**Product**
An electric drum roaster for nuts and seeds, working in batches, on wheels.

**Who needs it and why**
Shops and small food works that roast peanuts, chestnuts, sunflower seeds and beans. They want even batches without hand stirring, in rooms with no gas and no flue.

**Volume and price**
- 200 machines a year
- Middle of the market: cost matters, but so does a long working life

**Batch and roast**
- At least 20 litres a batch: 12 kg of peanuts or 8 kg of sunflower seed
- Roast at 140 to 180 °C in 15 to 30 minutes, with stirring speed and temperature adjustable
- Empty within 2 minutes, without lifting or scooping, into a pan up to 350 mm high standing on the floor
- Used for one shift a day

**Size and handling**
- Loading edge no higher than 1,100 mm
- No longer than 1,950 mm
- Rolls through a 900 mm clear doorway
- No heavier than 220 kg empty; must stand safely on three wheels on an uneven floor

**Supply**
- 400 V three-phase socket, 16 A, IEC 60309 (3P + N + E)

**Safety**
- Heat goes off within 30 seconds if the drum stalls, and at once when the operator stops it
- A separate limit, reset by hand, guards against overheating
- Opening the drive cover stops drive and heat
- Outer covers no hotter than 60 °C

**Cleaning and service**
- Indoor use with steam, oil, husks and dust; wiped down daily
- Surfaces that touch food resist corrosion and can be reached with a brush
- One person can open the drive and switchgear with no more than 50 N, leaving the controls wired

**Design reasoning**

## What 20 litres and 16 amps demand

The hardest roast is 12 kg of peanuts brought to 180 °C in 15 minutes. With 2.0 kJ/kg K and 5 % of the mass lost as water, that is 12 × 2.0 × 160 + 0.6 × 2,260 = 5,200 kJ, or 5.8 kW over 900 s. I choose an 8 kW heat source. At unity power factor it draws 8,000 / (√3 × 400) = 11.5 A, which leaves 4.5 A for a poorer factor, the motor and the fans on a 16 A supply.

The heights stack up from the floor: pan, chute, drum mouth, loading tray. The chute's end is 459 mm up, the drum's axis 706 mm and the tray's rim 1,006 mm.

## Getting hot nuts out of a level drum

| Choice | Alternative | Why it loses | Taken |
|---|---|---|---|
| Emptying | Tip the drum | At 35° the far end of an 800 mm drum rises 460 mm, and the heater must follow or let go | Reverse the drum; slanted vanes carry the batch over the lip |
| Emptying | Door in the shell | A hot latch and a seam that catches seeds | As above |
| Heat | Glowing elements below | The shell must stay bare, so the whole housing becomes an oven | Induction into the drum's own wall |
| Support | Rollers under the shell | They need bare running bands on hot steel, beside the coil | Through shaft in two outside bearings |
| Drum diameter | 400 mm | 20 litres below the same lip need about 930 mm of straight shell; the machine grows to about 1.98 m | 460 mm |

The price of the through shaft is a 40 mm tube across the 216 mm mouth.

## A drum that is its own heating element

The shell is 460 mm across with a 3 mm wall. The mouth's lip has a radius of 108 mm. Below it lies a segment of 0.0338 m²; over 672 mm of straight length that is 22.7 litres, and the cone brings it to about 24.

The drum is of 430 stainless because it is magnetic. At 25 kHz, with a relative permeability of about 200, current flows in the outer 0.2 mm; in 304 it would spread over 2.7 mm and heat far less readily.

Induction lets the wall be wrapped. At 200 °C a bare shell loses about 0.96 m² × 180 K × 15 W/m²K = 2.6 kW. Under 15 mm of glass-fibre blanket I expect about 0.5 kW.

Fourteen turns of 8 mm cable lie 22 mm from the steel and 7 mm from the blanket. They are laced to a thin laminate former held by two laminate saddles, which do not heat in the coil's field. The welded frame does close a loop round the coil, about 40 mm from the cable, so its heating is to be tested. Slotted saddles set the gap.

Eight blades at 30° to the axis mix the batch. Four flights at 58° run up the cone and overlap the blades lengthwise. Forward, all of them push nuts away from the mouth; in reverse, they push them out.

## Turning it, and letting it grow

A 70 rpm gear motor drives through 15 and 38 teeth: 70 × 15 / 38 = 27.6 rpm. That is 44 % of the 63 rpm at which nuts would cling to the wall. A speed controller turns it down.

A full 15 kg batch lying level with the axis asks for 147 N × 0.157 m = 23 N m. The motor's 17 N m gives 17 × 38 / 15 = 43 N m.

The bearings stand 1,071 mm apart, both outside the hot housing. Taking all 60 kg of drum and batch at mid-span, the 40 × 4 mm axle sees 158 N m / 3,709 mm³ = 43 MPa and sags about 1 mm. That stress reverses at every turn, so the fatigue of the welds at spider and head is still to be worked out. The ring gap at the mouth is about 4 mm.

From cold, a 1 m axle grows 17 × 10⁻⁶ × 280 × 1,000 = 4.8 mm at 300 °C. The drive-end bearing locks the shaft. At the mouth a dog-point screw turns the bearing's ring but slides in a slot, with 9 mm of room for growth before the shaft's shoulder meets the ring.

## Knowing the drum is hot and moving

Two infrared thermocouples look at a bare, matt black band 16 mm wide between the blanket's two pieces. One feeds the controller (50 to 300 °C); the other feeds a limiter that opens at 330 °C and is reset by hand.

The heat contactor's coil is fed through the forward contactor, a rotation monitor, a 140 °C cut-out on the coil former and the limiter. Apart from the monitor's start delay of 9 s, heat therefore needs a drum that is running forward. The monitor opens below 6 turns a minute.

The speed controller has no run switch, for a drum stopped there would stand still with the heat on for about 10 s. Its knob only slows the motor. The drum is stopped at the stop button, which opens the forward contactor and so cuts the heat at once.

## Frame, covers and a cabinet that tips back

The frame is of 30 × 30 × 2 mm tube. As a crude bound, half the loaded 211 kg at the middle of one bare rail, between castors 1,240 mm apart, gives 321 N m / 1,865 mm³ = 172 MPa, below the 210 MPa or so of 304. The real frame shares this among rails, posts and panels.

On an uneven floor two castors on a diagonal can carry nearly everything, about 211 / 2 = 106 kg each. Castors with 75 mm wheels, rated 75 kg, would fall 31 kg short. These have 100 mm wheels and are rated 150 kg, 1.4 times the load. They are 125 mm high and leave the tray's rim 1,100 − 1,006 = 94 mm to spare. Their bolts screw into tapped pads, as nuts would sit too close to the rails for a spanner.

The cabinet over the drive carries controls and switchgear. It hinges at the back, with a gas spring to help lift it and slack in its cables. A proximity switch senses the frame and stops drive and heat when the cabinet lifts.

## Making 200 a year without hard tooling

| Pieces | Material | Process | What it asks |
|---|---|---|---|
| Frame, bracket, cabinet beam | 304 tube | Saw, drill, TIG weld | Stock section, square or mitred ends; sleeves where bolts cross |
| Housing, cabinet, end plates, chute, tray | 304 sheet, 1.5 and 3 mm | Laser, fold, weld | One inside radius for each thickness |
| Doors, louvred panels | 304, 1.5 mm | Punch; fold where needed | One louvre form throughout |
| Drum shell | 430, 3 mm | Laser, roll, weld | One straight seam |
| Cone, neck | 430, 3 mm | Spin, then mill out the mouth | Round corners |
| Head, spider, blades, flights | 430, 3 mm | Laser | Flat outlines |
| Axle tube; stubs | 304 | Saw; turn and mill | Turned bearing seats |
| Coil former, saddles | Glass-cloth phenolic laminate | Laser outline and drill; rout | No charred edge near the winding |
| Control plate | 304, 2 mm | Laser, paint | Standard cut-outs |
| Rotation flag | Mild steel | Laser, zinc plate | Full sensing range |

Bought: gear motor, chain and sprockets, bearings, castors, inverter, coil cable, fans, blanket, gas spring, latches, sensors, switchgear and controls.

## Building from the base upwards

1. Weld the frame; fit castors, inverter, fans and coil.
2. Bolt on the drive-end plate, lower in the wrapped drum, then add the mouth plate with its bearing.
3. Fit sensors, chain guard, large sprocket, monitor, motor and chain. Slots under the motor take up slack.
4. Lower the housing skin; bolt on chute and tray.
5. Fit out the cabinet, hinge it on and wire it; hang doors and front panel.

## Where it stands against the brief

| Target | Verdict |
|---|---|
| 20 litres | Met: about 24 |
| 180 °C in 15 minutes | To be tested with the drum preheated; 8 kW against 5.8 kW plus losses. From cold, about 40 kg of steel add 40 × 0.5 × 160 / 900 = 3.6 kW, which is too much: the instructions must ask for preheating |
| Adjustable speed and temperature | Temperature met: 50 to 300 °C at the drum's wall. Speed not shown: the slowed motor's torque curve must be checked against the 23 N m needed at the drum |
| Empty in 2 minutes | To be tested |
| Pan 350 mm high | Met: 459 mm under the chute |
| Loading edge 1,100 mm | Met: 1,006 mm |
| Length 1,950 mm | Met: 1,753 mm, tray to switch knob |
| 900 mm doorway | Met: 763 mm over power knob and cable gland, cord coiled clear |
| 220 kg | Met: 196 kg |
| Three wheels | Not shown: with the load near the middle, two castors on a diagonal can take about 211 / 2 = 106 kg each, and they are rated 150 kg; the centre of gravity, the heaviest castor and the margin against tipping have to be worked out |
| 16 A supply | To be tested: 11.5 A for heat at unity power factor, plus a 180 W motor and two 20 W fans |
| Heat off on stall | Met by the circuit: about 10 s when running |
| Heat off at once on stop | Met by the circuit, at the stop and heat-off buttons |
| Separate limit | In the circuit: 330 °C, hand reset. But a fouled lens reads low; it needs an air purge, which isn't in the model yet |
| Drive cover | Met by the proximity switch |
| Covers at 60 °C | To be tested |
| Steam, oil, husks and dust | Not shown: the fans draw in unfiltered air, and the main switch is IP20 behind the panel; filters and seals must be designed |
| One-shift working life | To be tested |
| Food surfaces | Stainless throughout; brush access to be tested, with 88 mm between axle and lip |
| Cabinet opened with 50 N | To be tested; estimate 30 N |
| Middle price | Not costed |

Trade-offs I accept:
- The controller holds the wall's temperature, not the nuts'. The bare band may read about 20 K below the covered wall. Which settings bring the nuts to 140 to 180 °C is open until roasting trials.
- The tray's side slopes are only 27°, so rough, flat seeds need a push with the scoop.

What must change before release, and is not yet in the model that follows:
- Missed: the hot, turning lip can be reached from under the tray and needs more than a warning: a bolted guard that keeps hands out and lets the nuts fall into the chute. Its openings have to be worked out, since they must pass a chestnut and yet stop a hand short of the lip, and taking it off will slow the brushing.
- The infrared thermocouples need an air purge to keep their lenses clean.
- The fans need filters, and the main switch needs sealing against steam, oil and dust.

design.py (build123d, millimetres) builds the pieces and their assembly, and ends with product, the parts list, where each made piece names the folder of its shop programs. Its other words: bodies: what moves as one, the first standing still; joins: how the copies of a body hold; joints: a tree, each at 0 in the pose drawn; stops: copies that meet at the end of a range; loops: pins that close a linkage; couples: gears, screws, belts and cables; followers: pushed along until they touch; cables: drawn only; order: each copy with the way it comes from, and how far; show: about six seconds of the product at work; pushed: stays until it is moved on; carries: the load of its use; yearly: how many are made in a year; spec: the ratings, loads, sizes and flows of such a product. Part 1 of 3:

FILE: design.py
"""Induction drum roaster: 24 litres a batch (15 kg of nuts, 10 kg of sunflower seed), 8 kW at 400 V, drum at 28 rpm."""
from math import acos, asin, ceil, cos, degrees, dist, pi, radians, sin, sqrt, tan

from build123d import *

# x counts from the frame's left end, y from the drum's axis, heights from the deck (the frame's top).
RIGHT, BACK, UP = Vector(1, 0, 0), Vector(0, 1, 0), Vector(0, 0, 1)
LEFT, FRONT, DOWN = -RIGHT, -BACK, -UP
ABOVE = (Align.CENTER, Align.CENTER, Align.MIN)
BELOW = (Align.CENTER, Align.CENTER, Align.MAX)
SIDES = (-1, 1)
SHEET, PLATE = 1.5, 3
BEND_R = {SHEET: 1.5, PLATE: 4, 4: 5}  # inside radius for each thickness
WELD_GAP = 0.2
CLEAR = {3: 3.4, 4: 4.5, 5: 5.5, 6: 6.6, 8: 9, 10: 11, 14: 15.5}  # holes for screws

# Frame
LENGTH, WIDTH, HEIGHT = 1400, 700, 310
TUBE, WALL, TUBE_R = 30, 2, 3
HALF, BAY_H = WIDTH / 2, HEIGHT - 2 * TUBE
RAIL_Y, TOP_Z, LOW_Z = HALF - TUBE / 2, -TUBE / 2, TUBE / 2 - HEIGHT
POST_X = (TUBE / 2, 925, LENGTH - TUBE / 2)
BAY_W = [b - a - TUBE for a, b in zip(POST_X, POST_X[1:])]
BAY_X = [(a + b) / 2 for a, b in zip(POST_X, POST_X[1:])]
BAY_Z = -HEIGHT / 2
INNER_BOLT_Y, OUTER_BOLT_Y, VENT_HOLE = 130, 250, 4
SLEEVE, WELD_PREP = {8: (16, 3), 14: (24, 4)}, 1.2  # tube that keeps a bolt from crushing the frame
FLOOR_LAP, INFILL_IN = 5, 5
FAN_X, FAN_Y, FAN_SIZE, FAN_BOLTS = (425, 555), -190, (120, 120, 38), (105, 105)
AIR_SLOT, AIR_SLOTS, AIR_PITCH = (100, 8), 8, 11
CROSS_X = (260, 720)
DECK_PLATE = (82, WIDTH - 2 * TUBE, 4)
FLOOR_Z = TUBE + SHEET - HEIGHT
CASTOR_D, CASTOR_W, CASTOR_H, CASTOR_TRAIL = 100, 32, 125, 38
CASTOR_PLATE, CASTOR_BOLTS = (100, 85, 3), (80, 60)
CASTOR_X, CASTOR_Y = 80, 280
PAD = (140, 120, 6)
DECK = CASTOR_H + PAD[2] + HEIGHT

# Doors and panels
DOOR_GAP, DOOR_LIFT, DOOR_PLAY, DOOR_DEEP, DOOR_LIP, PIVOT_IN, DOOR_OPEN = 4, 2.6, 0.8, 20, 15, 11, 110
DOOR_W, DOOR_H = (BAY_W[0] - 3 * DOOR_GAP) / 2, BAY_H - 2 * DOOR_LIFT - DOOR_PLAY
DOOR_X = [BAY_X[0] + s * (DOOR_W + DOOR_GAP) / 2 for s in SIDES]
PIVOT_X = [x + s * (DOOR_W / 2 - PIVOT_IN) for s, x in zip(SIDES, DOOR_X)]
PIVOT_BUSH, PIVOT_HOLE, RIVET_NUT_HOLE, CORNER_RELIEF = (8, 5.3, 8), 8.3, 7, 3.5
MULLION_W, MULLION_Y = 30, DOOR_DEEP + SHEET - HALF
LOUVRE, LOUVRE_PITCH, LOUVRE_COUNT = (42, 12, 5), (96, 32), (3, 5)
LOCK_X, LOCK_FACE, LOCK_CUT, LOCK_PIVOT = 186, (24, 88), (19, 80), 30
PANEL_W, PANEL_H, PANEL_SCREWS = BAY_W[1] - 2 * 3, BAY_H - 2, (314, 226)
TAB, SELECTOR_AT = (30, 24, 4), (156, 22)
GLAND_AT, GLAND_HOLE, EARTH_AT = (-175, -40), 25.2, (-175, 50)
LOCK_BRIDGE_Y, TONGUE_T, TONGUE_PLAY = -15, 3, 1

# Housing
HOUSING_X0, HOUSING_X1 = TUBE, 900
HOUSING_KNEE, HOUSING_H, HOUSING_TOP = 455, 595, 230
HOUSING = [(HALF, 0), (HALF, HOUSING_KNEE), (HOUSING_TOP, HOUSING_H),
           (-HOUSING_TOP, HOUSING_H), (-HALF, HOUSING_KNEE), (-HALF, 0)]
SKIN_L = HOUSING_X1 - HOUSING_X0 - 2 * PLATE
SKIN_X = (HOUSING_X0 + HOUSING_X1) / 2
RIB_W, RIB_T, RIB_IN, FOOT_HALF = 28, 4, 14, 280
STIFFENER, STIFFENER_Z = (30, 540), 290
WELD_NUT = {6: (8, 0.75, 11, 4.25), 10: (12.5, 1.15, 17, 6.85)}  # DIN 929: hole, spigot, flats, height
SKIN_SCREWS = [(s * y, z) for s in SIDES for y, z in ((HALF - RIB_IN, 60), (HALF - RIB_IN, 400), (150, HOUSING_H - RIB_IN))]
VENT_PITCH, VENT_T, VENT_R, VENT_OPENING = 420, 1, 2, 54
VENT = [(0, 0), (27, 0), (30, 6), (39, 6)]  # crown, wall and flange
VENT_HOLES, VENT_HOLE_D, VENT_RING = 6, 8, 17

# Drum
AXIS_Z = 265
DRUM_D, LIP_R, MOUTH_R, MOUTH_HOLE = 460, 108, 120, 250  # the hole stands about 4 clear of the neck
NECK_X, CONE_X, SHELL_X, SHELL_L, SPIDER_X = 15, 45, 185, 665, 265
DRUM_R, HEAD_X = DRUM_D / 2 - PLATE, SHELL_X + SHELL_L - 8
LIP, CONE_R, NECK_R = [(LIP_R, PLATE), (LIP_R + 8, PLATE)], 8, 6
CONE = [*LIP, (DRUM_R, SHELL_X - CONE_X - 15), (DRUM_R, SHELL_X - CONE_X)]
NECK = [*LIP, (MOUTH_R, CONE_X - NECK_X)]  # flared, so that the last nuts run out
BLADES, BLADE_SPAN, BLADE_H, BLADE_SLANT = 4, 324, 50, 30
BLADE_X = [SHELL_X + 1 + BLADE_SPAN / 2, HEAD_X - 4 - BLADE_SPAN / 2]
BLADE_TURN = 2 * degrees(asin(BLADE_SPAN / 2 * tan(radians(BLADE_SLANT)) / DRUM_R))
FLIGHT_X, FLIGHT_ENDS, FLIGHT_SLANT, FLIGHT_TURN = 100, (53, 195), 58, 36  # they overlap the blades, so no nut lies between
FLIGHT_H = (16, 100)  # low at the lip, where they pass a finger's width from the spout
SPOKE_W, SPIDER_HUB, SPIDER_TURN = 36, 90, 58
AXLE_D, AXLE_WALL, AXLE_X, AXLE_L = 40, 4, -113, 1000
JOURNAL_D, COLLAR_D, COLLAR_L, SPIGOT_D, SPIGOT_L = 29.98, 38, 15, 31.7, 50  # h7 seat of a size 206 insert
MOUTH_JOURNAL, DRIVE_JOURNAL = 55, 95
KEYWAY, DOG_SLOT, DOG_SUNK = (25, 8, 4), (20, 4.2, 3), 2.5  # DIN 6885 key 8 x 7; the slot lets the mouth end grow
DOG_SCREW_L, DOG, FLAG_THREAD = 8, (4, 3), (6, 14)  # ISO 4028 dog point; tapped hole in the drive end
AXLE_VENT = AXLE_L - 15
BLANKET, BLANKET_ENDS, TWINE_D, TWINE_X = 15, (165, 35), 1.5, (35, 130, 200, 630)  # it ends at these radii on cone and head
BAND_X, BAND_W = 350, 16  # a bare, matt black band of the shell over the coil, which both thermocouples look at
PROBE_D, PROBE_L, PROBE_Y, PROBE_PITCH, PROBE_TAB = 12, 50, 280, 30, (40, 4)

# Coil
COIL_X, COIL_GAP, COIL_CABLE, COIL_TURNS, COIL_PITCH, COIL_EYE = 490, 22, 8, 14, 12, (200, 100)
FORMER_R, FORMER_L, FORMER_T, FORMER_ARC = DRUM_D / 2 + COIL_GAP + COIL_CABLE, 587, 1.5, 110
SADDLE_SPAN, SADDLE_T, SADDLE_W, SADDLE_H, SADDLE_FOOT, SADDLE_SLOT = 600, 10, 380, 120, -42, 19
GROOVE_R, GROOVE_W, GROOVE_DEEP = FORMER_R + FORMER_T, 2, 4
COIL_R, COIL_ENDS = FORMER_R - COIL_CABLE / 2, (-20, 245)
CUTOUT_PITCH, LEAD_HOLE, LEAD_X = 24, 24, -44
INVERTER, INVERTER_BOLTS, INVERTER_AT = (340, 240, 150), (364, 200), (490, 40, FLOOR_Z)

# Bearings, bracket, tray and chute
PILLOW_H, PILLOW_BOLTS, FLANGE_BOLTS, FLANGE_MID, SHAFT_HOLE = 42.9, 121, 83, 18, 45  # UCP206 and UCF206
RING_SHORT, RING_LONG, RING_D, GRUB_AT = 15.9, 22.2, 39.7, 17.2
BRACKET_TUBE, BRACKET_X, BRACKET_Y = 40, -153, 143
BRACKET_Z = AXIS_Z - PILLOW_H - BRACKET_TUBE / 2
BRACKET_LOW = BRACKET_Z - BRACKET_TUBE / 2
GUSSET = 150
TRAY_X, TRAY_Y, RIM_TOP, RIM_LOW = -330, 240, 565, 532
THROAT_X, THROAT_Y, THROAT_Z, CHEEK_Z = -195, 60, 440, 368
SPOUT_KNEE, SPOUT_TIP = (-20, 321), (50, 290)  # the floor falls at 34 degrees, then passes over the axle and the lip
SPOUT_WALL, NOTCH_X, NOTCH_Z = (310, 358), 8, 380
TRAY_BACK_X, TRAY_BACK_FOOT = HOUSING_X0 - PLATE, (100, 400)
TRAY_SCREWS = [(s * y, z) for y, z in ((215, 547), (85, 415)) for s in SIDES]
TRAY_END = [(TRAY_X, RIM_TOP), (TRAY_X, RIM_LOW), SPOUT_KNEE, SPOUT_TIP]
CHUTE_Y, CHUTE_Z, CHUTE_L, CHUTE_SLOPE, CHUTE_WALL, CHUTE_TOP, CHUTE_EAR = 110, 120, 210, 29, 40, 178, 26
CHUTE_SCREWS = [(s * (CHUTE_Y + 14), z) for s in SIDES for z in (145, 167)]

# Drive
CHAIN_PITCH, ROLLER_D, LINKS, PINION_TEETH, WHEEL_TEETH, CHAIN_X, TOOTH_W = 12.7, 8.51, 70, 15, 38, 966, 7.2  # 08B-1
PINION_R, WHEEL_R = [CHAIN_PITCH / 2 / sin(pi / n) for n in (PINION_TEETH, WHEEL_TEETH)]
CENTRES = 270
for _ in range(20):  # the distance at which the chain is taut
    SPREAD = asin((WHEEL_R - PINION_R) / CENTRES)
    WRAP = WHEEL_TEETH * (0.5 + SPREAD / pi)
    RUN = (LINKS - WRAP - PINION_TEETH * (0.5 - SPREAD / pi)) / 2
    CENTRES = RUN * CHAIN_PITCH / cos(SPREAD)
MOTOR_X, MOTOR_Y = 998, -(INNER_BOLT_Y + OUTER_BOLT_Y) / 2
MOTOR_Z = AXIS_Z - sqrt(CENTRES**2 - MOTOR_Y**2)
MOTOR_BOLTS, MOTOR_OFFSET, MOTOR_BOSS = 73.5, 18, 36  # 90 mm gear head
MOUNT_T, MOUNT_W, MOUNT_H, MOUNT_SLOT = 4, 170, 140, 25
MOUNT_X = (1035, 1110)
HUB_SCREW, FLAG_X, FLAG_L, FLAG_W, FLAG_GAP = 14, AXLE_X + AXLE_L + COLLAR_L + DRIVE_JOURNAL, 90, 40, 4
MONITOR_X, MONITOR_Z, MONITOR_D, MONITOR_L, MONITOR_BRACKET = FLAG_X + PLATE + FLAG_GAP, AXIS_Z - 70, 30, 81, (60, 4)
CHAIN_GUARD_X, CHAIN_GUARD_LAP, CHAIN_GUARD_HOLE, CHAIN_GUARD_FOOT = 946, 20, 40, 33
CHAIN_GUARD_BOLTS = [(CHAIN_GUARD_X + 21, y) for y in (-110, 30)]
DECK_PLATE_X = HOUSING_X1 - PLATE + DECK_PLATE[0] / 2

# Cabinet
CABINET_X0, CABINET_X1, CABINET_KNEE, CABINET_H, CABINET_SLOPE = 940, 1396, 320, 460, 140
CABINET_CHAMFER = 70
CABINET = [(HALF, 0), (HALF, CABINET_H - CABINET_CHAMFER), (HALF - CABINET_CHAMFER, CABINET_H),
           (CABINET_SLOPE - HALF, CABINET_H), (-HALF, CABINET_KNEE), (-HALF, 0)]
CABINET_L, CABINET_X = CABINET_X1 - CABINET_X0, (CABINET_X0 + CABINET_X1) / 2
SHAFT_SLOT, SHAFT_SLOT_FRONT = 25, -180
DIN_X, DIN_Y, DIN_SCREWS = 1145, (-82, 130), 280
FASCIA, FASCIA_T, FASCIA_SCREWS, WINDOW = (332, 178), 2, (159, 83), (302, 150)
CONTROL_HOLE, CONTROL_X, CONTROL_Y = 22.3, (-60, -24, 12, 48), (44, -39)  # IEC 60947-5-1, 22 mm
SPEED_AT, SPEED_CUT, SPEED_SCREWS = (-120, 0), (53, 81), 90
TIMER_AT, TIMER_CUT, CONTROLLER_AT, CONTROLLER_CUT = (97, 42), 45.3, (108, -32), 68.3  # IEC 61554, 48 and 72 mm
ROCKER_AT, ROCKER_CUT = (134, 38), (11, 28)
FASCIA_EARTH, STUD_FLANGE = (-6, 2), 0.8
LATCH_Z, LATCH_PIVOT, LATCH_BAIL, LATCH_REACH, LATCH_SCREWS, LATCH_SLOT = 32, 12.4, (-10, 9.2), 36, (-15, -54), 9
LATCH_HOOK = LATCH_REACH - 0.8
BUFFER_X, BUFFER_D, BUFFER_H, BUFFER_SQUEEZE = CABINET_X - 40, 20, 10, 1.2
CATCH_RIVET, CATCH_PITCH, RIVET_HOLE = 13, 22, 4.9
HINGE_K, HINGE_PITCH = 8, 370
HINGE = (HALF + HINGE_K / 2, 0)
LUG_L, LUG_W, LUG_X = 25, 24, MOUNT_X[1] + 8
STRUT_L, STRUT_STROKE, STRUT_X = 385, 150, LUG_X - 6
# It stands upright between the hinges: 30 N lift the shut cabinet, and past 20 degrees it stays open
STRUT_FOOT, STRUT_HEAD = (170, LUG_L), (140, 265)
BEAM_L, BEAM_Z = CABINET_L - 2 * SHEET, STRUT_HEAD[1] + LUG_L + TUBE / 2
SWITCH_AT, SWITCH_HOLE, SWITCH_SCREWS, SWITCH_PLATE, SWITCH_BODY = (-100, 300), 10, (36, 36), (48, 5), (43, 39)
STRUT_SHUT = dist(STRUT_FOOT, STRUT_HEAD)
LOOM_D, LOOM_PITCH, LOOM_X, LOOM_Z, LOOM_OFF, LOOM_SCREWS = (7, 7, 7, 2.5, 2.5, 4, 4, 5, 6, 11, 3.5, 13), 18, 1240, (-60, 200), 40, 140
GUARD_AT, GUARD_SCREWS = (-270, 12), 22


def at(point, way=UP, along=None):
    """A place over the deck: z points along way, x along along."""
    along = along or (BACK if abs(Vector(way).X) > 0.5 else RIGHT)
    return Plane(Vector(point) + UP * DECK, x_dir=along, z_dir=way).location


def grid(size, z=0):
    return [Pos(i * size[0] / 2, j * size[1] / 2, z) for i in SIDES for j in SIDES]


def ring(outside, inside, length):
    with BuildPart() as part:
        Cylinder(outside / 2, length, align=ABOVE)
        Hole(inside / 2)
    return part.part


def fold_line(points, t, r):
    """One face of a formed sheet whose metal lies to the left; r is the inside radius."""
    legs = [Vector(b) - Vector(a) for a, b in zip(points, points[1:])]
    turns = [a.cross(b).Z for a, b in zip(legs, legs[1:])]
    with BuildLine() as line:
        FilletPolyline(*points, radius=[r + t * (turn > 0) for turn in turns])
    return line.wire()


def fold(points, t=SHEET, r=None):
    """Section of a formed sheet whose metal lies to the left of the points."""
    return Face(fold_line(points, t, r or BEND_R[t]).offset_2d(t, side=Side.LEFT))


def outline(points, inset=0):
    """End view of a folded cover, less an inset all round but at the deck."""
    with BuildSketch() as view:
        Polygon((points[0][0], -50), *points[1:-1], (points[-1][0], -50), align=None)
        fillet(view.vertices().filter_by_position(Axis.Y, 1, 1000), BEND_R[SHEET] + SHEET)
        if inset:
            offset(amount=-inset, kind=Kind.INTERSECTION)
        split(bisect_by=Plane.XZ, keep=Keep.BOTTOM)
    return view.sketch


# ---------------------------------------------------------------- frame

def tube(length, size=TUBE, mitres=(0, 0)):
    """Square tube along x, measured on its centre line; a mitre leaves the -y side long."""
    a, b = [m * size / 2 for m in mitres]
    with BuildPart() as part:
        with BuildSketch(Plane.YZ):
            RectangleRounded(size, size, TUBE_R)
            RectangleRounded(size - 2 * WALL, size - 2 * WALL, TUBE_R - WALL, mode=Mode.SUBTRACT)
        extrude(amount=length / 2 + size, both=True)
        with BuildSketch():
            Polygon((-length / 2 - 2 * a, -size), (length / 2 + 2 * b, -size),
                    (length / 2 - 2 * b, size), (2 * a - length / 2, size), align=None)
        extrude(amount=size, both=True, mode=Mode.INTERSECT)
    return part.part


def make_rear_rail():
    return tube(LENGTH - TUBE, mitres=(1, 1))


PIVOT_HOLES = [(x - LENGTH / 2, PIVOT_IN - TUBE / 2) for x in PIVOT_X]
CATCH_HOLES = [(CABINET_X - LENGTH / 2 + s * CATCH_PITCH / 2, LATCH_Z - LATCH_HOOK - CATCH_RIVET - TOP_Z) for s in SIDES]
BOLT_HOLES = [s * y for s in SIDES for y in (INNER_BOLT_Y, OUTER_BOLT_Y)]
FOOT_HOLES = [s * OUTER_BOLT_Y for s in SIDES]
SLEEVE_HOLE = {bolt: d + 0.2 for bolt, (d, _) in SLEEVE.items()}


def make_sill_rail():
    with BuildPart() as rail:
        add(make_rear_rail())
        with Locations(*PIVOT_HOLES):
            Cylinder(RIVET_NUT_HOLE / 2, TUBE, align=ABOVE, mode=Mode.SUBTRACT)
    return rail.part


def make_head_rail():
    with BuildPart() as rail:
        add(make_rear_rail())
        with Locations(*PIVOT_HOLES):
            Cylinder(RIVET_NUT_HOLE / 2, TUBE, align=BELOW, mode=Mode.SUBTRACT)
        with Locations(Plane.XZ), Locations(*CATCH_HOLES):
            Cylinder(RIVET_HOLE / 2, TUBE, align=ABOVE, mode=Mode.SUBTRACT)
    return rail.part


def drilled(blank, places, d, size=TUBE):
    """Holes for sleeves, countersunk on both faces for a weld that is dressed flush."""
    with BuildPart() as part:
        add(blank)
        with Locations(*[Pos(x, 0) * Rot(X=turn) * Pos(0, 0, size / 2) for x in places for turn in (0, 180)]):
            CounterSinkHole(d / 2, d / 2 + WELD_PREP, size / 2, 90)
    return part.part


def make_end_rail():
    return tube(WIDTH - TUBE, mitres=(1, 1))


def make_mouth_rail():
    return drilled(make_end_rail(), FOOT_HOLES, SLEEVE_HOLE[8])


def vented(blank, size=TUBE):
    """A hole in the underside lets the air out in welding."""
    with BuildPart() as part:
        add(blank)
        Cylinder(VENT_HOLE / 2, size, align=BELOW, mode=Mode.SUBTRACT)
    return part.part


def make_cross_member():
    return vented(tube(WIDTH - 2 * TUBE))


def make_bearer():
    return drilled(make_cross_member(), BOLT_HOLES, SLEEVE_HOLE[8])


def sleeve(bolt, length):
    d, wall = SLEEVE[bolt]
    return ring(d, d - 2 * wall, length)


def make_frame_sleeve():
    return sleeve(8, TUBE)


def make_post():
    return vented(tube(BAY_H))


def make_castor_pad():
    with BuildPart() as pad:
        with BuildSketch():
            RectangleRounded(PAD[0], PAD[1], 6)
            with GridLocations(*CASTOR_BOLTS, 2, 2):  # tapped M8
                Circle(8 / 2, mode=Mode.SUBTRACT)
        extrude(amount=PAD[2])
    return pad.part


def make_floor():
    with BuildPart() as floor:
        with BuildSketch():
            Rectangle(LENGTH - 2 * (TUBE - FLOOR_LAP), WIDTH - 2 * (TUBE - FLOOR_LAP))
            with Locations(*[(x - LENGTH / 2, s * RAIL_Y) for x in POST_X for s in SIDES]):
                Rectangle(TUBE + 6, TUBE + 6, mode=Mode.SUBTRACT)
            with Locations((INVERTER_AT[0] - LENGTH / 2, INVERTER_AT[1])), GridLocations(*INVERTER_BOLTS, 2, 2):
                Circle(CLEAR[6] / 2, mode=Mode.SUBTRACT)
            with Locations(*[(x - LENGTH / 2, FAN_Y) for x in FAN_X]):  # the fans draw air in here; it leaves by louvres and vents
                with GridLocations(AIR_PITCH, 0, AIR_SLOTS, 1):
                    SlotOverall(*AIR_SLOT, rotation=90, mode=Mode.SUBTRACT)
                with GridLocations(*FAN_BOLTS, 2, 2):
                    Circle(CLEAR[4] / 2, mode=Mode.SUBTRACT)
        extrude(amount=SHEET)
    return floor.part


def make_deck_plate():  # roofs the base between housing and cabinet
    with BuildPart() as deck:
        with BuildSketch():
            Rectangle(*DECK_PLATE[:2])
            with Locations(*[(x - DECK_PLATE_X, y) for x, y in CHAIN_GUARD_BOLTS]):  # tapped M6
                Circle(6 / 2, mode=Mode.SUBTRACT)
        extrude(amount=DECK_PLATE[2])
    return deck.part


def make_mullion():
    with BuildPart() as bar:
        Box(MULLION_W, BAY_H, PLATE, align=BELOW)
    return bar.part


def make_panel_tab():
    with BuildPart() as tab:
        with BuildSketch():
            with Locations((0, (BAY_H - PANEL_SCREWS[1] - TAB[1]) / 2)):
                Rectangle(*TAB[:2])
            Circle(4 / 2, mode=Mode.SUBTRACT)  # tapped M4
        extrude(amount=-TAB[2])
    return tab.part

# ---------------------------------------------------------------- doors and panels, outer face on z = 0

def louvre_places(centres=(0,)):
    return [(x + p.position.X, p.position.Y) for x in centres for p in GridLocations(*LOUVRE_PITCH, *LOUVRE_COUNT).locations]

def louvred(blank, centres=(0,)):
    length, width, high = LOUVRE
    with BuildPart() as hood:
        with BuildSketch(Plane.YZ):
            Polygon((-width / 2, 0), (width / 2, 0), (-width / 2, high), align=None)
        extrude(amount=length / 2, both=True)
        with BuildSketch(Plane.XZ):
            Trapezoid(length, high, 45, align=(Align.CENTER, Align.MIN))
        extrude(amount=width, both=True, mode=Mode.INTERSECT)
    with BuildPart() as panel:
        add(blank)
        with Locations(*louvre_places(centres)):
            add(hood.part)
        with Locations((0, 0, -SHEET)), Locations(*louvre_places(centres)):
            add(hood.part, mode=Mode.SUBTRACT)
    return panel.part


DOOR_CORNERS = [(i * (DOOR_W / 2 - CORNER_RELIEF), j * (DOOR_H / 2 - CORNER_RELIEF)) for i in SIDES for j in SIDES]
RIGHT_DOOR_LIP = [(-DOOR_W / 2, -DOOR_DEEP), (-DOOR_W / 2 - DOOR_LIP, -DOOR_DEEP)]


def door_pan(side, lip=()):
    """Folded pan, pivoted near its edge on that side."""
    w, h = DOOR_W / 2, DOOR_H / 2
    with BuildPart() as door:
        with BuildSketch(Plane.XZ):
            add(fold([(w, -DOOR_DEEP), (w, 0), (-w, 0), *(lip or [(-w, -DOOR_DEEP)])]))
        extrude(amount=h - CORNER_RELIEF, both=True)
        with BuildSketch(Plane.YZ):
            add(fold([(h, -DOOR_DEEP), (h, 0), (-h, 0), (-h, -DOOR_DEEP)]))
        extrude(amount=w - CORNER_RELIEF, both=True)
        with Locations(Pos(side * (w - PIVOT_IN), 0, -PIVOT_IN) * Rot(X=90)):
            Hole(PIVOT_HOLE / 2)
    return door.part


def make_left_door():
    with BuildPart() as door:
        add(louvred(door_pan(-1)))
        with Locations((LOCK_X, 0)):
            Box(*LOCK_CUT, 2 * SHEET, mode=Mode.SUBTRACT)
    return door.part


def make_right_door():
    """Its lip lies between the left door and the mullion, so one lock holds both."""
    return louvred(door_pan(1, RIGHT_DOOR_LIP))


def front_pan():
    w = PANEL_W / 2
    with BuildPart() as panel:
        with BuildSketch(Plane.XZ):
            add(fold([(w, -DOOR_DEEP), (w, 0), (-w, 0), (-w, -DOOR_DEEP)]))
        extrude(amount=PANEL_H / 2, both=True)
        with GridLocations(*PANEL_SCREWS, 2, 2):
            Hole(CLEAR[4] / 2)
        with Locations(SELECTOR_AT):
            Hole(CONTROL_HOLE / 2)
    return panel.part


def make_front_panel():
    return louvred(front_pan())


def infill(opening):
    with BuildPart() as panel:
        Box(opening - 2 * WELD_GAP, BAY_H - 2 * WELD_GAP, SHEET, align=BELOW)
    return panel.part


REAR_LOUVRES = [x - BAY_X[0] for x in DOOR_X]


def make_end_panel():
    return infill(WIDTH - 2 * TUBE)


def make_rear_panel():
    return louvred(infill(BAY_W[0]), REAR_LOUVRES)


def supply_infill():
    with BuildPart() as panel:
        add(infill(BAY_W[1]))
        with Locations((BAY_X[1] - LOOM_X, LOOM_Z[0] - BAY_Z)), GridLocations(LOOM_SCREWS, 0, 2, 1):
            Hole(CLEAR[5] / 2)
        with Locations(GLAND_AT):
            Hole(GLAND_HOLE / 2)
        with Locations(EARTH_AT):
            Hole(CLEAR[6] / 2)
    return panel.part


def make_supply_panel():
    return louvred(supply_infill())


# ---------------------------------------------------------------- housing

def end_plate(holes):
    """Upright plate with a foot folded to -x; holes are (y, z, diameter)."""
    with BuildPart() as plate:
        with BuildSketch(Plane.YZ):
            add(outline(HOUSING))
            Rectangle(2 * FOOT_HALF, 40, mode=Mode.SUBTRACT)
            with GridLocations(2 * FOOT_HALF + 4, 0, 2, 1):  # bend reliefs
                SlotOverall(24, 4, rotation=90, mode=Mode.SUBTRACT)
            for y, z, d in holes + [(y, z, CLEAR[4]) for y, z in SKIN_SCREWS]:
                with Locations((y, z)):
                    Circle(d / 2, mode=Mode.SUBTRACT)
        extrude(amount=PLATE)
        with BuildSketch(Plane.XZ):
            add(fold([(-TUBE, 0), (PLATE, 0), (PLATE, 20)], PLATE))
        extrude(amount=FOOT_HALF, both=True)
        with Locations(*[(-TUBE / 2, y) for y in FOOT_HOLES]):
            Hole(CLEAR[8] / 2)
    return plate.part


def make_mouth_plate():
    nuts = [(y, z, WELD_NUT[6][0]) for y, z in TRAY_SCREWS + CHUTE_SCREWS]
    return end_plate([(0, AXIS_Z, MOUTH_HOLE), *nuts])


def make_stiffener():  # backs the mouth plate behind each arm of the bracket
    with BuildPart() as bar:
        Box(*STIFFENER, PLATE)
    return bar.part


def make_drive_plate():
    nuts = [(i * FLANGE_BOLTS / 2, AXIS_Z + j * FLANGE_BOLTS / 2, WELD_NUT[10][0]) for i in SIDES for j in SIDES]
    return end_plate([(0, AXIS_Z, SHAFT_HOLE), *nuts])


def make_housing_skin():
    with BuildPart() as skin:
        with BuildSketch(Plane.YZ):
            add(fold(HOUSING))
        extrude(amount=SKIN_L / 2, both=True)
        with GridLocations(VENT_PITCH, 0, 2, 1):
            Cylinder(VENT_OPENING / 2, HOUSING_H, align=ABOVE, mode=Mode.SUBTRACT)
    return skin.part


def make_skin_rib():
    with BuildPart() as rib:
        with BuildSketch():
            add(outline(HOUSING, SHEET))
            add(outline(HOUSING, RIB_W), mode=Mode.SUBTRACT)
            with Locations(*SKIN_SCREWS):  # tapped M4
                Circle(4 / 2, mode=Mode.SUBTRACT)
        extrude(amount=RIB_T)
    return rib.part


def spun(points, t, r):
    """The points lie on the mandrel, from the clamped face outward."""
    with BuildPart() as shell:
        with BuildSketch(Plane.XZ):
            add(fold(points[::-1], t, r))
        revolve(axis=Axis.Z)
    return shell.part


def make_vent():
    with BuildPart() as vent:
        add(spun(VENT, VENT_T, VENT_R))
        Hole(VENT_HOLE_D / 2)
        with PolarLocations(VENT_RING, VENT_HOLES):
            Hole(VENT_HOLE_D / 2)
    return vent.part


# ---------------------------------------------------------------- drum, axis along z

def make_drum_shell():
    return ring(DRUM_D, 2 * DRUM_R, SHELL_L)


def make_drum_neck():
    return spun(NECK, PLATE, NECK_R)


def make_drum_cone():
    return spun(CONE, PLATE, CONE_R)


def make_drum_head():
    return ring(2 * (DRUM_R - WELD_GAP), AXLE_D + 2 * WELD_GAP, PLATE)


def make_spider():
    with BuildPart() as spider:
        with BuildSketch() as spokes:
            Rectangle(DRUM_D, SPOKE_W)
            Rectangle(SPOKE_W, DRUM_D)
            fillet(spokes.vertices().sort_by_distance((0, 0, 0))[:4], SPIDER_HUB / 2)
            Circle(DRUM_R - WELD_GAP, mode=Mode.INTERSECT)
            Circle(AXLE_D / 2 + WELD_GAP, mode=Mode.SUBTRACT)
        extrude(amount=PLATE)
    return spider.part


def vane(stations, slant, heights, radius):
    """Flat vane that stands aslant on the drum's wall; radius(a) is the wall's, a along the axis; heights are at its ends."""
    c, s = cos(radians(slant)), sin(radians(slant))
    ends = stations[0], stations[-1]

    def edge(a, drop=0):
        wall = min(sqrt(radius(a - w * s) ** 2 - (a / c * s + w * c) ** 2) for w in (-PLATE / 2, PLATE / 2))
        return a / c, wall - WELD_GAP - drop

    with BuildPart() as part:
        with BuildSketch():
            with BuildLine():
                for a, b in zip(stations, stations[1:]):
                    ThreePointArc(edge(a), edge((a + b) / 2), edge(b))
                ThreePointArc(edge(ends[0], heights[0]), edge(sum(ends) / 2, sum(heights) / 2), edge(ends[1], heights[1]))
                for a, high in zip(ends, heights):
                    Line(edge(a), edge(a, high))
            make_face()
        extrude(amount=PLATE / 2, both=True)
    return part.part


def make_blade():
    return vane((-BLADE_SPAN / 2, BLADE_SPAN / 2), BLADE_SLANT, (BLADE_H, BLADE_H), lambda a: DRUM_R)


def make_flight():
    (r0, z0), (r1, z1) = CONE[1:3]
    start, knee = FLIGHT_ENDS[0], CONE_X + z1 + PLATE
    stations = [x - FLIGHT_X for x in (*[start + (knee - start) * n / 4 for n in range(5)], FLIGHT_ENDS[1])]
    return vane(stations, FLIGHT_SLANT, FLIGHT_H, lambda a: min(r1, r0 + (r1 - r0) * (FLIGHT_X - CONE_X + a - z0) / (z1 - z0)))


def make_axle_tube():
    with BuildPart() as axle:
        add(ring(AXLE_D, AXLE_D - 2 * AXLE_WALL, AXLE_L))
        with Locations(Pos(0, 0, AXLE_VENT) * Rot(Y=90)):  # breathes past the spigot, outside the drum
            Cylinder(VENT_HOLE / 2, AXLE_D, align=ABOVE, mode=Mode.SUBTRACT)
    return axle.part


def stub(journal, slot, slot_z):
    """Spigot below z = 0, collar and journal above, with a slot toward +x."""
    with BuildPart() as part:
        Cylinder(SPIGOT_D / 2, SPIGOT_L, align=BELOW)
        Cylinder(COLLAR_D / 2, COLLAR_L, align=ABOVE)
        Cylinder(JOURNAL_D / 2, COLLAR_L + journal, align=ABOVE)
        ends = part.edges().filter_by(GeomType.CIRCLE).sort_by(Axis.Z)
        chamfer([ends[0], ends[-1]], 1)
        with BuildSketch(Plane.YZ.offset(JOURNAL_D / 2)):
            with Locations((0, slot_z)):
                SlotOverall(slot[0], slot[1], rotation=90)
        extrude(amount=-slot[2], mode=Mode.SUBTRACT)
    return part.part


DOG_Z, KEY_Z = AXLE_X - BRACKET_X + GRUB_AT - 2, CHAIN_X + 12 - AXLE_X - AXLE_L


def make_mouth_stub():
    return stub(MOUTH_JOURNAL, DOG_SLOT, DOG_Z)


def make_drive_stub():
    with BuildPart() as part:
        add(stub(DRIVE_JOURNAL, KEYWAY, KEY_Z))
        with Locations((0, 0, COLLAR_L + DRIVE_JOURNAL)):  # tapped M6 for the flag
            Hole(FLAG_THREAD[0] / 2, FLAG_THREAD[1])
            Hole(5 / 2, FLAG_THREAD[1] + 3)
    return part.part


def make_blanket():
    (r0, z0), (r1, z1) = CONE[1:3]
    outside, knee = DRUM_D / 2, CONE_X + z1 - PLATE / 2
    start = knee - (outside - BLANKET_ENDS[0]) * (z1 - z0) / (r1 - r0)
    return spun([(BLANKET_ENDS[0], start), (outside, knee), (outside, BAND_X - BAND_W / 2)], BLANKET, 0.5)


def make_head_blanket():
    outside, end = DRUM_D / 2, SHELL_X + SHELL_L
    return spun([(outside, BAND_X + BAND_W / 2), (outside, end), (BLANKET_ENDS[1], end)], BLANKET, 0.5)


def make_twine():
    with BuildPart() as twine:
        Torus(DRUM_D / 2 + BLANKET + TWINE_D / 4, TWINE_D / 2)
    return twine.part


# ---------------------------------------------------------------- coil, about the drum's axis

def between_turns(eye):
    return [s * (eye / 2 + (n - 0.5) * COIL_PITCH) for s in SIDES for n in range(COIL_TURNS + 1)]


# Holes to lace each turn down on its four sides, two for the cut-out and one for the inner lead, measured on the flat coil
LACING = [*[(x, 0) for x in between_turns(COIL_EYE[0])], *[(-LEAD_X, y) for y in between_turns(COIL_EYE[1])]]
FORMER_HOLES = [*[(x, y, CLEAR[3]) for x, y in LACING], *[(s * CUTOUT_PITCH / 2, 0, CLEAR[3]) for s in SIDES], (LEAD_X, COIL_EYE[1] / 2, LEAD_HOLE)]


def make_coil_former():
    """Thin sheet, sprung into the grooves of the two saddles."""
    with BuildPart() as former:
        with BuildSketch(Plane.XY.rotated((-90 - FORMER_ARC / 2, 0, 0))):
            with Locations((0, FORMER_R + FORMER_T / 2)):
                Rectangle(FORMER_L, FORMER_T)
        revolve(axis=Axis.X, revolution_arc=FORMER_ARC)
        for d in (CLEAR[3], LEAD_HOLE):
            with Locations(*[Rot(X=degrees(y / COIL_R)) * Pos(x, 0, -FORMER_R) for x, y, size in FORMER_HOLES if size == d]):
                Cylinder(d / 2, 4 * FORMER_T, mode=Mode.SUBTRACT)
    return former.part


def saddle_blank():
    with BuildPart() as saddle:
        with BuildSketch():
            with Locations((0, SADDLE_FOOT)):
                Rectangle(SADDLE_W, SADDLE_H, align=(Align.CENTER, Align.MIN))
            with Locations((0, AXIS_Z)):
                Circle(FORMER_R - COIL_CABLE, mode=Mode.SUBTRACT)
            with Locations(*[(s * INNER_BOLT_Y, TOP_Z) for s in SIDES]):  # slots set the coil's gap
                SlotOverall(SADDLE_SLOT, CLEAR[8], rotation=90, mode=Mode.SUBTRACT)
        extrude(amount=SADDLE_T)
    return saddle.part


def make_coil_saddle():
    with BuildPart() as saddle:
        add(saddle_blank())
        with Locations((0, AXIS_Z, SADDLE_T - GROOVE_DEEP)):
            add(ring(2 * GROOVE_R, 2 * (GROOVE_R - GROOVE_W), GROOVE_DEEP), mode=Mode.SUBTRACT)
    return saddle.part


def make_probe_tab():
    """Stands on the rear rail and holds both thermocouples level with the drum's axis."""
    width, t = PROBE_TAB
    with BuildPart() as tab:
        with BuildSketch():
            SlotCenterToCenter(PROBE_PITCH, width, rotation=90)
            Rectangle(width, AXIS_Z + TUBE - TUBE_R, align=(Align.CENTER, Align.MAX))
            with GridLocations(0, PROBE_PITCH, 1, 2):
                Circle(PROBE_D / 2 + 0.25, mode=Mode.SUBTRACT)
        extrude(amount=t)
    return tab.part


def laid(x, y):
    """Where a point of the flat coil lies on the former's curve."""
    return Vector(x, COIL_R * sin(y / COIL_R), -COIL_R * cos(y / COIL_R))


def make_coil():
    corners = [(i * (COIL_EYE[0] / 2 + n * COIL_PITCH), j * (COIL_EYE[1] / 2 + (n + (i < 0 and j > 0)) * COIL_PITCH))
               for n in range(COIL_TURNS) for i, j in ((1, 1), (1, -1), (-1, -1), (-1, 1))]
    with BuildLine() as flat:
        FilletPolyline((COIL_ENDS[0], corners[0][1]), *corners, (COIL_ENDS[1], corners[-1][1]), radius=30)

    def heading(edge, u):
        p, d = edge @ u, edge % u
        return Vector(d.X, d.Y * cos(p.Y / COIL_R), d.Y * sin(p.Y / COIL_R))

    with BuildPart() as coil:
        with BuildLine() as path:
            for edge in flat.edges():
                points = [laid(p.X, p.Y) for p in edge.positions([0, 0.25, 0.5, 0.75, 1])]
                if edge.geom_type == GeomType.CIRCLE:
                    Spline(*points, tangents=[heading(edge, 0), heading(edge, 1)])
                elif abs((edge % 0).X) > 0.5:
                    Line(points[0], points[-1])
                else:
                    ThreePointArc(*points[::2])
        with BuildSketch(Plane(path.wire() @ 0, z_dir=path.wire() % 0)):
            Circle(COIL_CABLE / 2)
        sweep()
    return coil.part


# ---------------------------------------------------------------- bracket, tray and chute

ARM_L = HOUSING_X0 - BRACKET_X
PILLOW_HOLES = [s * PILLOW_BOLTS / 2 for s in SIDES]


def make_bracket_arm():
    return tube(ARM_L, BRACKET_TUBE, (1, 0))


def make_bracket_bar():
    bar = vented(tube(2 * BRACKET_Y, BRACKET_TUBE, (1, 1)), BRACKET_TUBE)
    return drilled(bar, PILLOW_HOLES, SLEEVE_HOLE[14], BRACKET_TUBE)


def make_bracket_sleeve():
    return sleeve(14, BRACKET_TUBE)


def make_gusset():
    with BuildPart() as gusset:
        with BuildSketch():
            Polygon((0, 0), (-GUSSET, 0), (-GUSSET, -10), (-10, -GUSSET), (0, -GUSSET), align=None)
        extrude(amount=PLATE / 2, both=True)
    return gusset.part


def tray_wall(section, section_plane, view, view_plane):
    """Folded wall: its inner face follows the section and is trimmed to the view."""
    with BuildPart() as trim:
        with BuildSketch(view_plane):
            Polygon(*view, align=None)
        extrude(amount=LENGTH, both=True)
    line = section_plane.offset(-LENGTH / 2).from_local_coords(fold_line(section, SHEET, BEND_R[SHEET]))
    inside = Shell.extrude(line, section_plane.z_dir * LENGTH) & trim.part
    with BuildPart() as wall:
        add(Solid.thicken(Shell(inside.faces()), SHEET))
    return wall.part


def make_tray_end():
    edge = [(TRAY_Y, RIM_TOP + 1), (TRAY_Y, RIM_LOW), (THROAT_Y, THROAT_Z), (THROAT_Y, 0)]
    view = [(y - WELD_GAP, z) for y, z in edge[::-1]] + [(WELD_GAP - y, z) for y, z in edge]
    return tray_wall(TRAY_END[::-1], Plane.XZ, view, Plane.YZ)


def make_tray_rear():
    section = [(TRAY_Y, RIM_TOP), (TRAY_Y, RIM_LOW), (THROAT_Y, THROAT_Z), (THROAT_Y, 0)]
    end = [(TRAY_X, RIM_TOP + 1), (TRAY_X, RIM_LOW), (THROAT_X, THROAT_Z), (THROAT_X, CHEEK_Z)]
    view = [*[(x + WELD_GAP, z) for x, z in end], (SPOUT_TIP[0], SPOUT_TIP[1] - 2 * SHEET), (SPOUT_TIP[0], SPOUT_WALL[0]),
            (NOTCH_X, SPOUT_WALL[1]), (NOTCH_X, NOTCH_Z), (TRAY_BACK_X, NOTCH_Z), (TRAY_BACK_X, RIM_TOP + 1)]
    return tray_wall(section, Plane.YZ, view, Plane.XZ)


def make_tray_front():
    return mirror(make_tray_rear(), Plane.XZ)


def make_tray_back():
    edge = [TRAY_BACK_FOOT, (TRAY_BACK_FOOT[0], THROAT_Z + 10), (TRAY_Y + 6, RIM_LOW - 6), (TRAY_Y + 6, RIM_TOP)]
    with BuildPart() as back:
        with BuildSketch():
            Polygon(*edge, *[(-y, z) for y, z in edge[::-1]], align=None)
            with Locations(*TRAY_SCREWS):
                Circle(CLEAR[6] / 2, mode=Mode.SUBTRACT)
        extrude(amount=PLATE)
    return back.part


CHUTE_BED = Plane((-0.5, 0, CHUTE_Z), x_dir=FRONT, z_dir=LEFT.rotate(Axis.Y, -CHUTE_SLOPE))


def make_chute():
    """Trough with two ears; the ears' backs lie on x = 0."""
    bend, leg = BEND_R[SHEET] + SHEET, 6
    low, far, lip = [CHUTE_BED.from_local_coords(p) for p in ((0, leg, 0), (0, leg, CHUTE_L), (0, CHUTE_WALL, CHUTE_L))]
    with BuildPart() as chute:
        with BuildSketch(CHUTE_BED):
            add(fold([(-CHUTE_Y, leg), (-CHUTE_Y, 0), (CHUTE_Y, 0), (CHUTE_Y, leg)]))
        extrude(amount=CHUTE_L)
        with BuildSketch(Plane.XZ.offset(CHUTE_Y)):
            Polygon((low.X, low.Z), (low.X, CHUTE_TOP), (lip.X, lip.Z), (far.X, far.Z), align=None)
        extrude(amount=-SHEET)
        with BuildSketch(Plane.XY.offset(CHUTE_TOP)):
            add(fold([(low.X, -CHUTE_Y), (-SHEET, -CHUTE_Y), (-SHEET, -CHUTE_Y - CHUTE_EAR)]))
        extrude(amount=low.Z + 2 * bend - CHUTE_TOP)
        mirror(about=Plane.XZ)
        with Locations(Plane.YZ), Locations(*CHUTE_SCREWS):
            Cylinder(CLEAR[6] / 2, 2 * SHEET, mode=Mode.SUBTRACT)
    return chute.part

# ---------------------------------------------------------------- motor mount and cabinet

def make_motor_mount():
    """Angle whose inner face, x = 0, takes the gear head; its slots tension the chain."""
    with BuildPart() as mount:
        with BuildSketch(Plane.XZ):
            add(fold([(-MOUNT_T, MOUNT_H), (-MOUNT_T, 0), (MOUNT_X[1] + TUBE / 2 - MOTOR_X, 0)], MOUNT_T))
        extrude(amount=MOUNT_W / 2, both=True)
        with BuildSketch():
            with Locations(*[(x - MOTOR_X, -y - MOTOR_Y) for x in MOUNT_X for y in (INNER_BOLT_Y, OUTER_BOLT_Y)]):
                SlotOverall(MOUNT_SLOT, CLEAR[8], rotation=90)
        extrude(amount=MOUNT_T, mode=Mode.SUBTRACT)
        with BuildSketch(Plane.YZ):
            with Locations((0, MOTOR_Z)):
                Circle(MOTOR_BOSS / 2 + 1)
            with Locations((0, MOTOR_Z + MOTOR_OFFSET)), GridLocations(MOTOR_BOLTS, MOTOR_BOLTS, 2, 2):
                Circle(CLEAR[6] / 2)
        extrude(amount=-MOUNT_T, mode=Mode.SUBTRACT)
    return mount.part


def make_monitor_bracket():
    width, t = MONITOR_BRACKET
    with BuildPart() as bracket:
        with BuildSketch():
            Circle(width / 2)
            Rectangle(width, MONITOR_Z, align=(Align.CENTER, Align.MAX))
            Circle(MONITOR_D / 2 + 0.25, mode=Mode.SUBTRACT)
        extrude(amount=t / 2, both=True)
    return bracket.part


def make_flag():  # the rotation monitor's target
    with BuildPart() as flag:
        with BuildSketch() as plan:
            with Locations((-FLAG_W / 2, 0)):
                Rectangle(FLAG_L + FLAG_W / 2, FLAG_W, align=(Align.MIN, Align.CENTER))
            fillet(plan.vertices(), 6)
            Circle(CLEAR[6] / 2, mode=Mode.SUBTRACT)
        extrude(amount=PLATE)
    return flag.part


def make_chain_guard():  # closes the cabinet's shaft slot to fingers, and unbolts to let the bearing off
    rear, front, top = SHAFT_SLOT + CHAIN_GUARD_LAP, SHAFT_SLOT_FRONT - CHAIN_GUARD_LAP, AXIS_Z + SHAFT_SLOT + CHAIN_GUARD_LAP
    leg = 20
    with BuildPart() as guard:
        with BuildSketch(Plane.YZ) as plate:
            Polygon((rear, leg), (rear, top), (-SHAFT_SLOT, top), (front, leg), align=None)
            fillet(plate.vertices().group_by(Axis.Y)[-1], 20)
            with Locations((0, AXIS_Z)):
                Circle(CHAIN_GUARD_HOLE / 2, mode=Mode.SUBTRACT)
        extrude(amount=PLATE)
        with BuildSketch(Plane.XZ.offset(-rear)):
            add(fold([(0, leg), (0, 0), (CHAIN_GUARD_FOOT, 0)], PLATE))
        extrude(amount=rear - front)
        with Locations(*[(x - CHAIN_GUARD_X, y) for x, y in CHAIN_GUARD_BOLTS]):
            Hole(CLEAR[6] / 2)
    return guard.part


SLOPE = Plane((0, CABINET_SLOPE / 2 - HALF, (CABINET_KNEE + CABINET_H) / 2), x_dir=RIGHT, z_dir=(0, -1, 1))
DIN_HOLES = [(DIN_X + s * DIN_SCREWS / 2, y) for y in DIN_Y for s in SIDES]
CABINET_EARTH = (150, 250)


def make_cabinet_skin():
    with BuildPart() as skin:
        with BuildSketch(Plane.YZ):
            add(fold(CABINET))
        extrude(amount=CABINET_L / 2, both=True)
        with BuildSketch(SLOPE):
            RectangleRounded(*WINDOW, 4)
            with GridLocations(FASCIA_SCREWS[0], 2 * FASCIA_SCREWS[1], 3, 2):
                Circle(CLEAR[4] / 2)
        extrude(amount=-SHEET, mode=Mode.SUBTRACT)
        with Locations(*[(x - CABINET_X, y, CABINET_H) for x, y in DIN_HOLES]):
            Hole(CLEAR[4] / 2, SHEET)
        with BuildSketch(Plane.XZ.offset(HALF)):
            with Locations(*[(0, LATCH_Z - x) for x in LATCH_SCREWS]):  # slots set the latch's pull
                SlotOverall(LATCH_SLOT, CLEAR[5], rotation=90)
        extrude(amount=-SHEET, mode=Mode.SUBTRACT)
        with Locations(Plane.XZ.offset(-HALF)):
            with Locations(CABINET_EARTH):
                Hole(CLEAR[6] / 2, SHEET)
            with Locations((LOOM_X - CABINET_X, LOOM_Z[1])), GridLocations(LOOM_SCREWS, 0, 2, 1):
                Hole(CLEAR[5] / 2, SHEET)
    return skin.part


def make_cabinet_end():
    with BuildPart() as end:
        with BuildSketch():
            add(outline(CABINET, SHEET))
            with Locations(GUARD_AT), GridLocations(GUARD_SCREWS, 0, 2, 1):
                Circle(CLEAR[4] / 2, mode=Mode.SUBTRACT)
            with Locations(SWITCH_AT):
                Circle(SWITCH_HOLE / 2, mode=Mode.SUBTRACT)
                with GridLocations(*SWITCH_SCREWS, 2, 2):
                    Circle(CLEAR[4] / 2, mode=Mode.SUBTRACT)
        extrude(amount=SHEET)
    return end.part


def make_cabinet_inner_end():
    with BuildPart() as end:
        extrude(outline(CABINET, SHEET), amount=SHEET)
        with BuildSketch() as slot:  # passes the drum's shaft as the cabinet tips back
            Polygon((SHAFT_SLOT, 0), (SHAFT_SLOT, AXIS_Z + SHAFT_SLOT), (8 - SHAFT_SLOT, AXIS_Z + SHAFT_SLOT),
                    (SHAFT_SLOT_FRONT, 0), align=None)
            fillet(slot.vertices().group_by(Axis.Y)[-1], 20)
        extrude(amount=SHEET, mode=Mode.SUBTRACT)
    return end.part


def make_cabinet_beam():  # from end to end: it takes the gas spring, and keeps the open box from twisting
    return vented(tube(BEAM_L))


def make_strut_lug():
    with BuildPart() as lug:
        with BuildSketch() as plan:
            with Locations((0, -LUG_L)):
                Rectangle(LUG_W, LUG_L + LUG_W / 2, align=(Align.CENTER, Align.MIN))
            fillet(plan.vertices().group_by(Axis.Y)[-1], 10)
            Circle(6.2 / 2, mode=Mode.SUBTRACT)
        extrude(amount=PLATE)
    return lug.part


SPEED_HOLES = [(SPEED_AT[0], SPEED_AT[1] + s * SPEED_SCREWS / 2) for s in SIDES]


def make_control_plate():
    with BuildPart() as plate:
        with BuildSketch():
            RectangleRounded(*FASCIA, 2)
            with GridLocations(FASCIA_SCREWS[0], 2 * FASCIA_SCREWS[1], 3, 2):
                Circle(CLEAR[4] / 2, mode=Mode.SUBTRACT)
            with Locations(*[(x, y) for x in CONTROL_X for y in CONTROL_Y]):
                Circle(CONTROL_HOLE / 2, mode=Mode.SUBTRACT)
            with Locations(*SPEED_HOLES):
                Circle(CLEAR[4] / 2, mode=Mode.SUBTRACT)
            for place, size in ((SPEED_AT, SPEED_CUT), (TIMER_AT, [TIMER_CUT] * 2),
                                (CONTROLLER_AT, [CONTROLLER_CUT] * 2), (ROCKER_AT, ROCKER_CUT)):
                with Locations(place):
                    Rectangle(*size, mode=Mode.SUBTRACT)
        extrude(amount=-FASCIA_T)
    return plate.part


# ---------------------------------------------------------------- bought: fasteners

HEXAGON = {3: (5.5, 2, 2.4), 4: (7, 2.8, 3.2), 5: (8, 3.5, 4.7), 6: (10, 4, 5.2), 8: (13, 5.3, 6.8),
           10: (16, 6.4, 8.4), 14: (21, 8.8, 12.8)}  # flats, head, nut
LOCK_NUT = {4: 5, 5: 6.2, 6: 7, 8: 9.2, 14: 17}  # height with the nylon insert
PAN_HEAD = {3: (5.6, 2.4), 4: (8, 3.1), 5: (9.5, 3.7)}


def turned(*steps, bore=0):
    """Round part from steps of (diameter, from z, to z)."""
    with BuildPart() as part:
        for d, z0, z1 in steps:
            with Locations((0, 0, z0)):
                Cylinder(d / 2, z1 - z0, align=ABOVE)
        if bore:
            Hole(bore / 2)
    return part.part


def hexagon(flats, high, bore=0):
    with BuildPart() as part:
        with BuildSketch():
            RegularPolygon(flats / 2, 6, major_radius=False)
        extrude(amount=high)
        if bore:
            Hole(bore / 2)
    return part.part


def make_bolt(d, length):
    with BuildPart() as bolt:
        add(hexagon(*HEXAGON[d][:2]))
        Cylinder(d / 2, length, align=BELOW)
    return bolt.part


def make_nut(d):
    return hexagon(HEXAGON[d][0], HEXAGON[d][2], d)


def make_lock_nut(d):
    with BuildPart() as nut:
        add([make_nut(d), ring(0.9 * HEXAGON[d][0], d, LOCK_NUT[d])])
    return nut.part


def make_weld_nut(d):
    hole, spigot, flats, high = WELD_NUT[d]
    with BuildPart() as nut:
        add([hexagon(flats, high, d), turned((hole - 0.1, -spigot, 0), bore=d)])
    return nut.part


def make_dog_screw():
    return turned((6, DOG[1] - DOG_SCREW_L, 0), (DOG[0], -DOG_SCREW_L, 0))


def make_rivet_nut():
    """As set: the neck has folded to a collar behind the tube's wall."""
    with BuildPart() as nut:
        add(turned((10, 0, 1), (RIVET_NUT_HOLE, -9.8, 0), (9.4, -WALL - 1.2, -WALL), bore=5))
        with Locations((0, 0, 1)):
            Hole(5.6 / 2, 5.3)
    return nut.part


def make_pan_screw(d, length):
    head, high = PAN_HEAD[d]
    with BuildPart() as screw:
        Cylinder(head / 2, high, align=ABOVE)
        fillet(screw.edges().sort_by(Axis.Z)[-1], 0.55 * high)
        Cylinder(d / 2, length, align=BELOW)
        with Locations((0, 0, high)), PolarLocations(0, 2, angular_range=180):
            Box(0.5 * head, 0.2 * d, high, mode=Mode.SUBTRACT)
    return screw.part


def make_blind_rivet(grip):
    with BuildPart() as rivet:
        add(turned((9.5, 0, 1.6), (4.8, -grip, 0), (7, -grip - 4, -grip), bore=2.9))
        fillet(rivet.edges().group_by(Axis.Z)[-1].sort_by(SortBy.RADIUS)[-1], 1.4)
    return rivet.part


# ---------------------------------------------------------------- bought: castors, hinges and latches

def make_castor_plate():
    with BuildPart() as plate:
        with BuildSketch():
            RectangleRounded(*CASTOR_PLATE[:2], 6)
            with GridLocations(*CASTOR_BOLTS, 2, 2):
                Circle(8.2 / 2, mode=Mode.SUBTRACT)
        extrude(amount=-CASTOR_PLATE[2])
        add(turned((44, -7, -2), (10, -15, -7), (16, -17, -14.2)))  # upper race and king pin
    return plate.part


CASTOR_AXLE = Pos(-CASTOR_TRAIL, 0, CASTOR_D / 2 - CASTOR_H) * Rot(X=90)


def make_castor_fork():
    with BuildPart() as fork:
        with BuildSketch(Plane.XZ) as cheek:
            Polygon((28, -11.5), (-58, -11.5), (-50, -86), (-26, -86), (28, -20), align=None)
            fillet(cheek.vertices().group_by(Axis.Y)[0], 8)
        extrude(amount=21, both=True)
        with Locations((0, 0, -14)):
            Box(120, 37, 90, align=BELOW, mode=Mode.SUBTRACT)
        with Locations(Pos(-74, 0, -17) * Rot(Y=-12)):
            Box(40, 30, 2.5)
        add(turned((48, -11.5, -7.1)))
        Hole(10.2 / 2)
        with Locations(CASTOR_AXLE):
            add(turned((8, -21.5, 21.5), (13, 21, 25.5), (13, -25.5, -21)))
    return fork.part


def make_castor_wheel():
    with BuildPart() as wheel:
        Cylinder(CASTOR_D / 2, CASTOR_W)
        fillet(wheel.edges().filter_by(GeomType.CIRCLE), 4)
        with Locations((0, 0, CASTOR_W / 2), (0, 0, -CASTOR_W / 2)):
            Cylinder(26, 6, mode=Mode.SUBTRACT)
        Cylinder(9, 36.6)
        Hole(8.2 / 2)
    return wheel.part


def make_lock_body():
    with BuildPart() as body:
        with BuildSketch():
            RectangleRounded(*LOCK_FACE, 3)
        extrude(amount=3)
        Box(LOCK_CUT[0] - 0.4, LOCK_CUT[1] - 0.4, 16, align=BELOW)
        with Locations((0, LOCK_PIVOT)):
            Hole(8.2 / 2)
        with Locations((0, LOCK_BRIDGE_Y, -16)):  # tapped M4
            Cylinder(4 / 2, 12, align=ABOVE, mode=Mode.SUBTRACT)
    return body.part
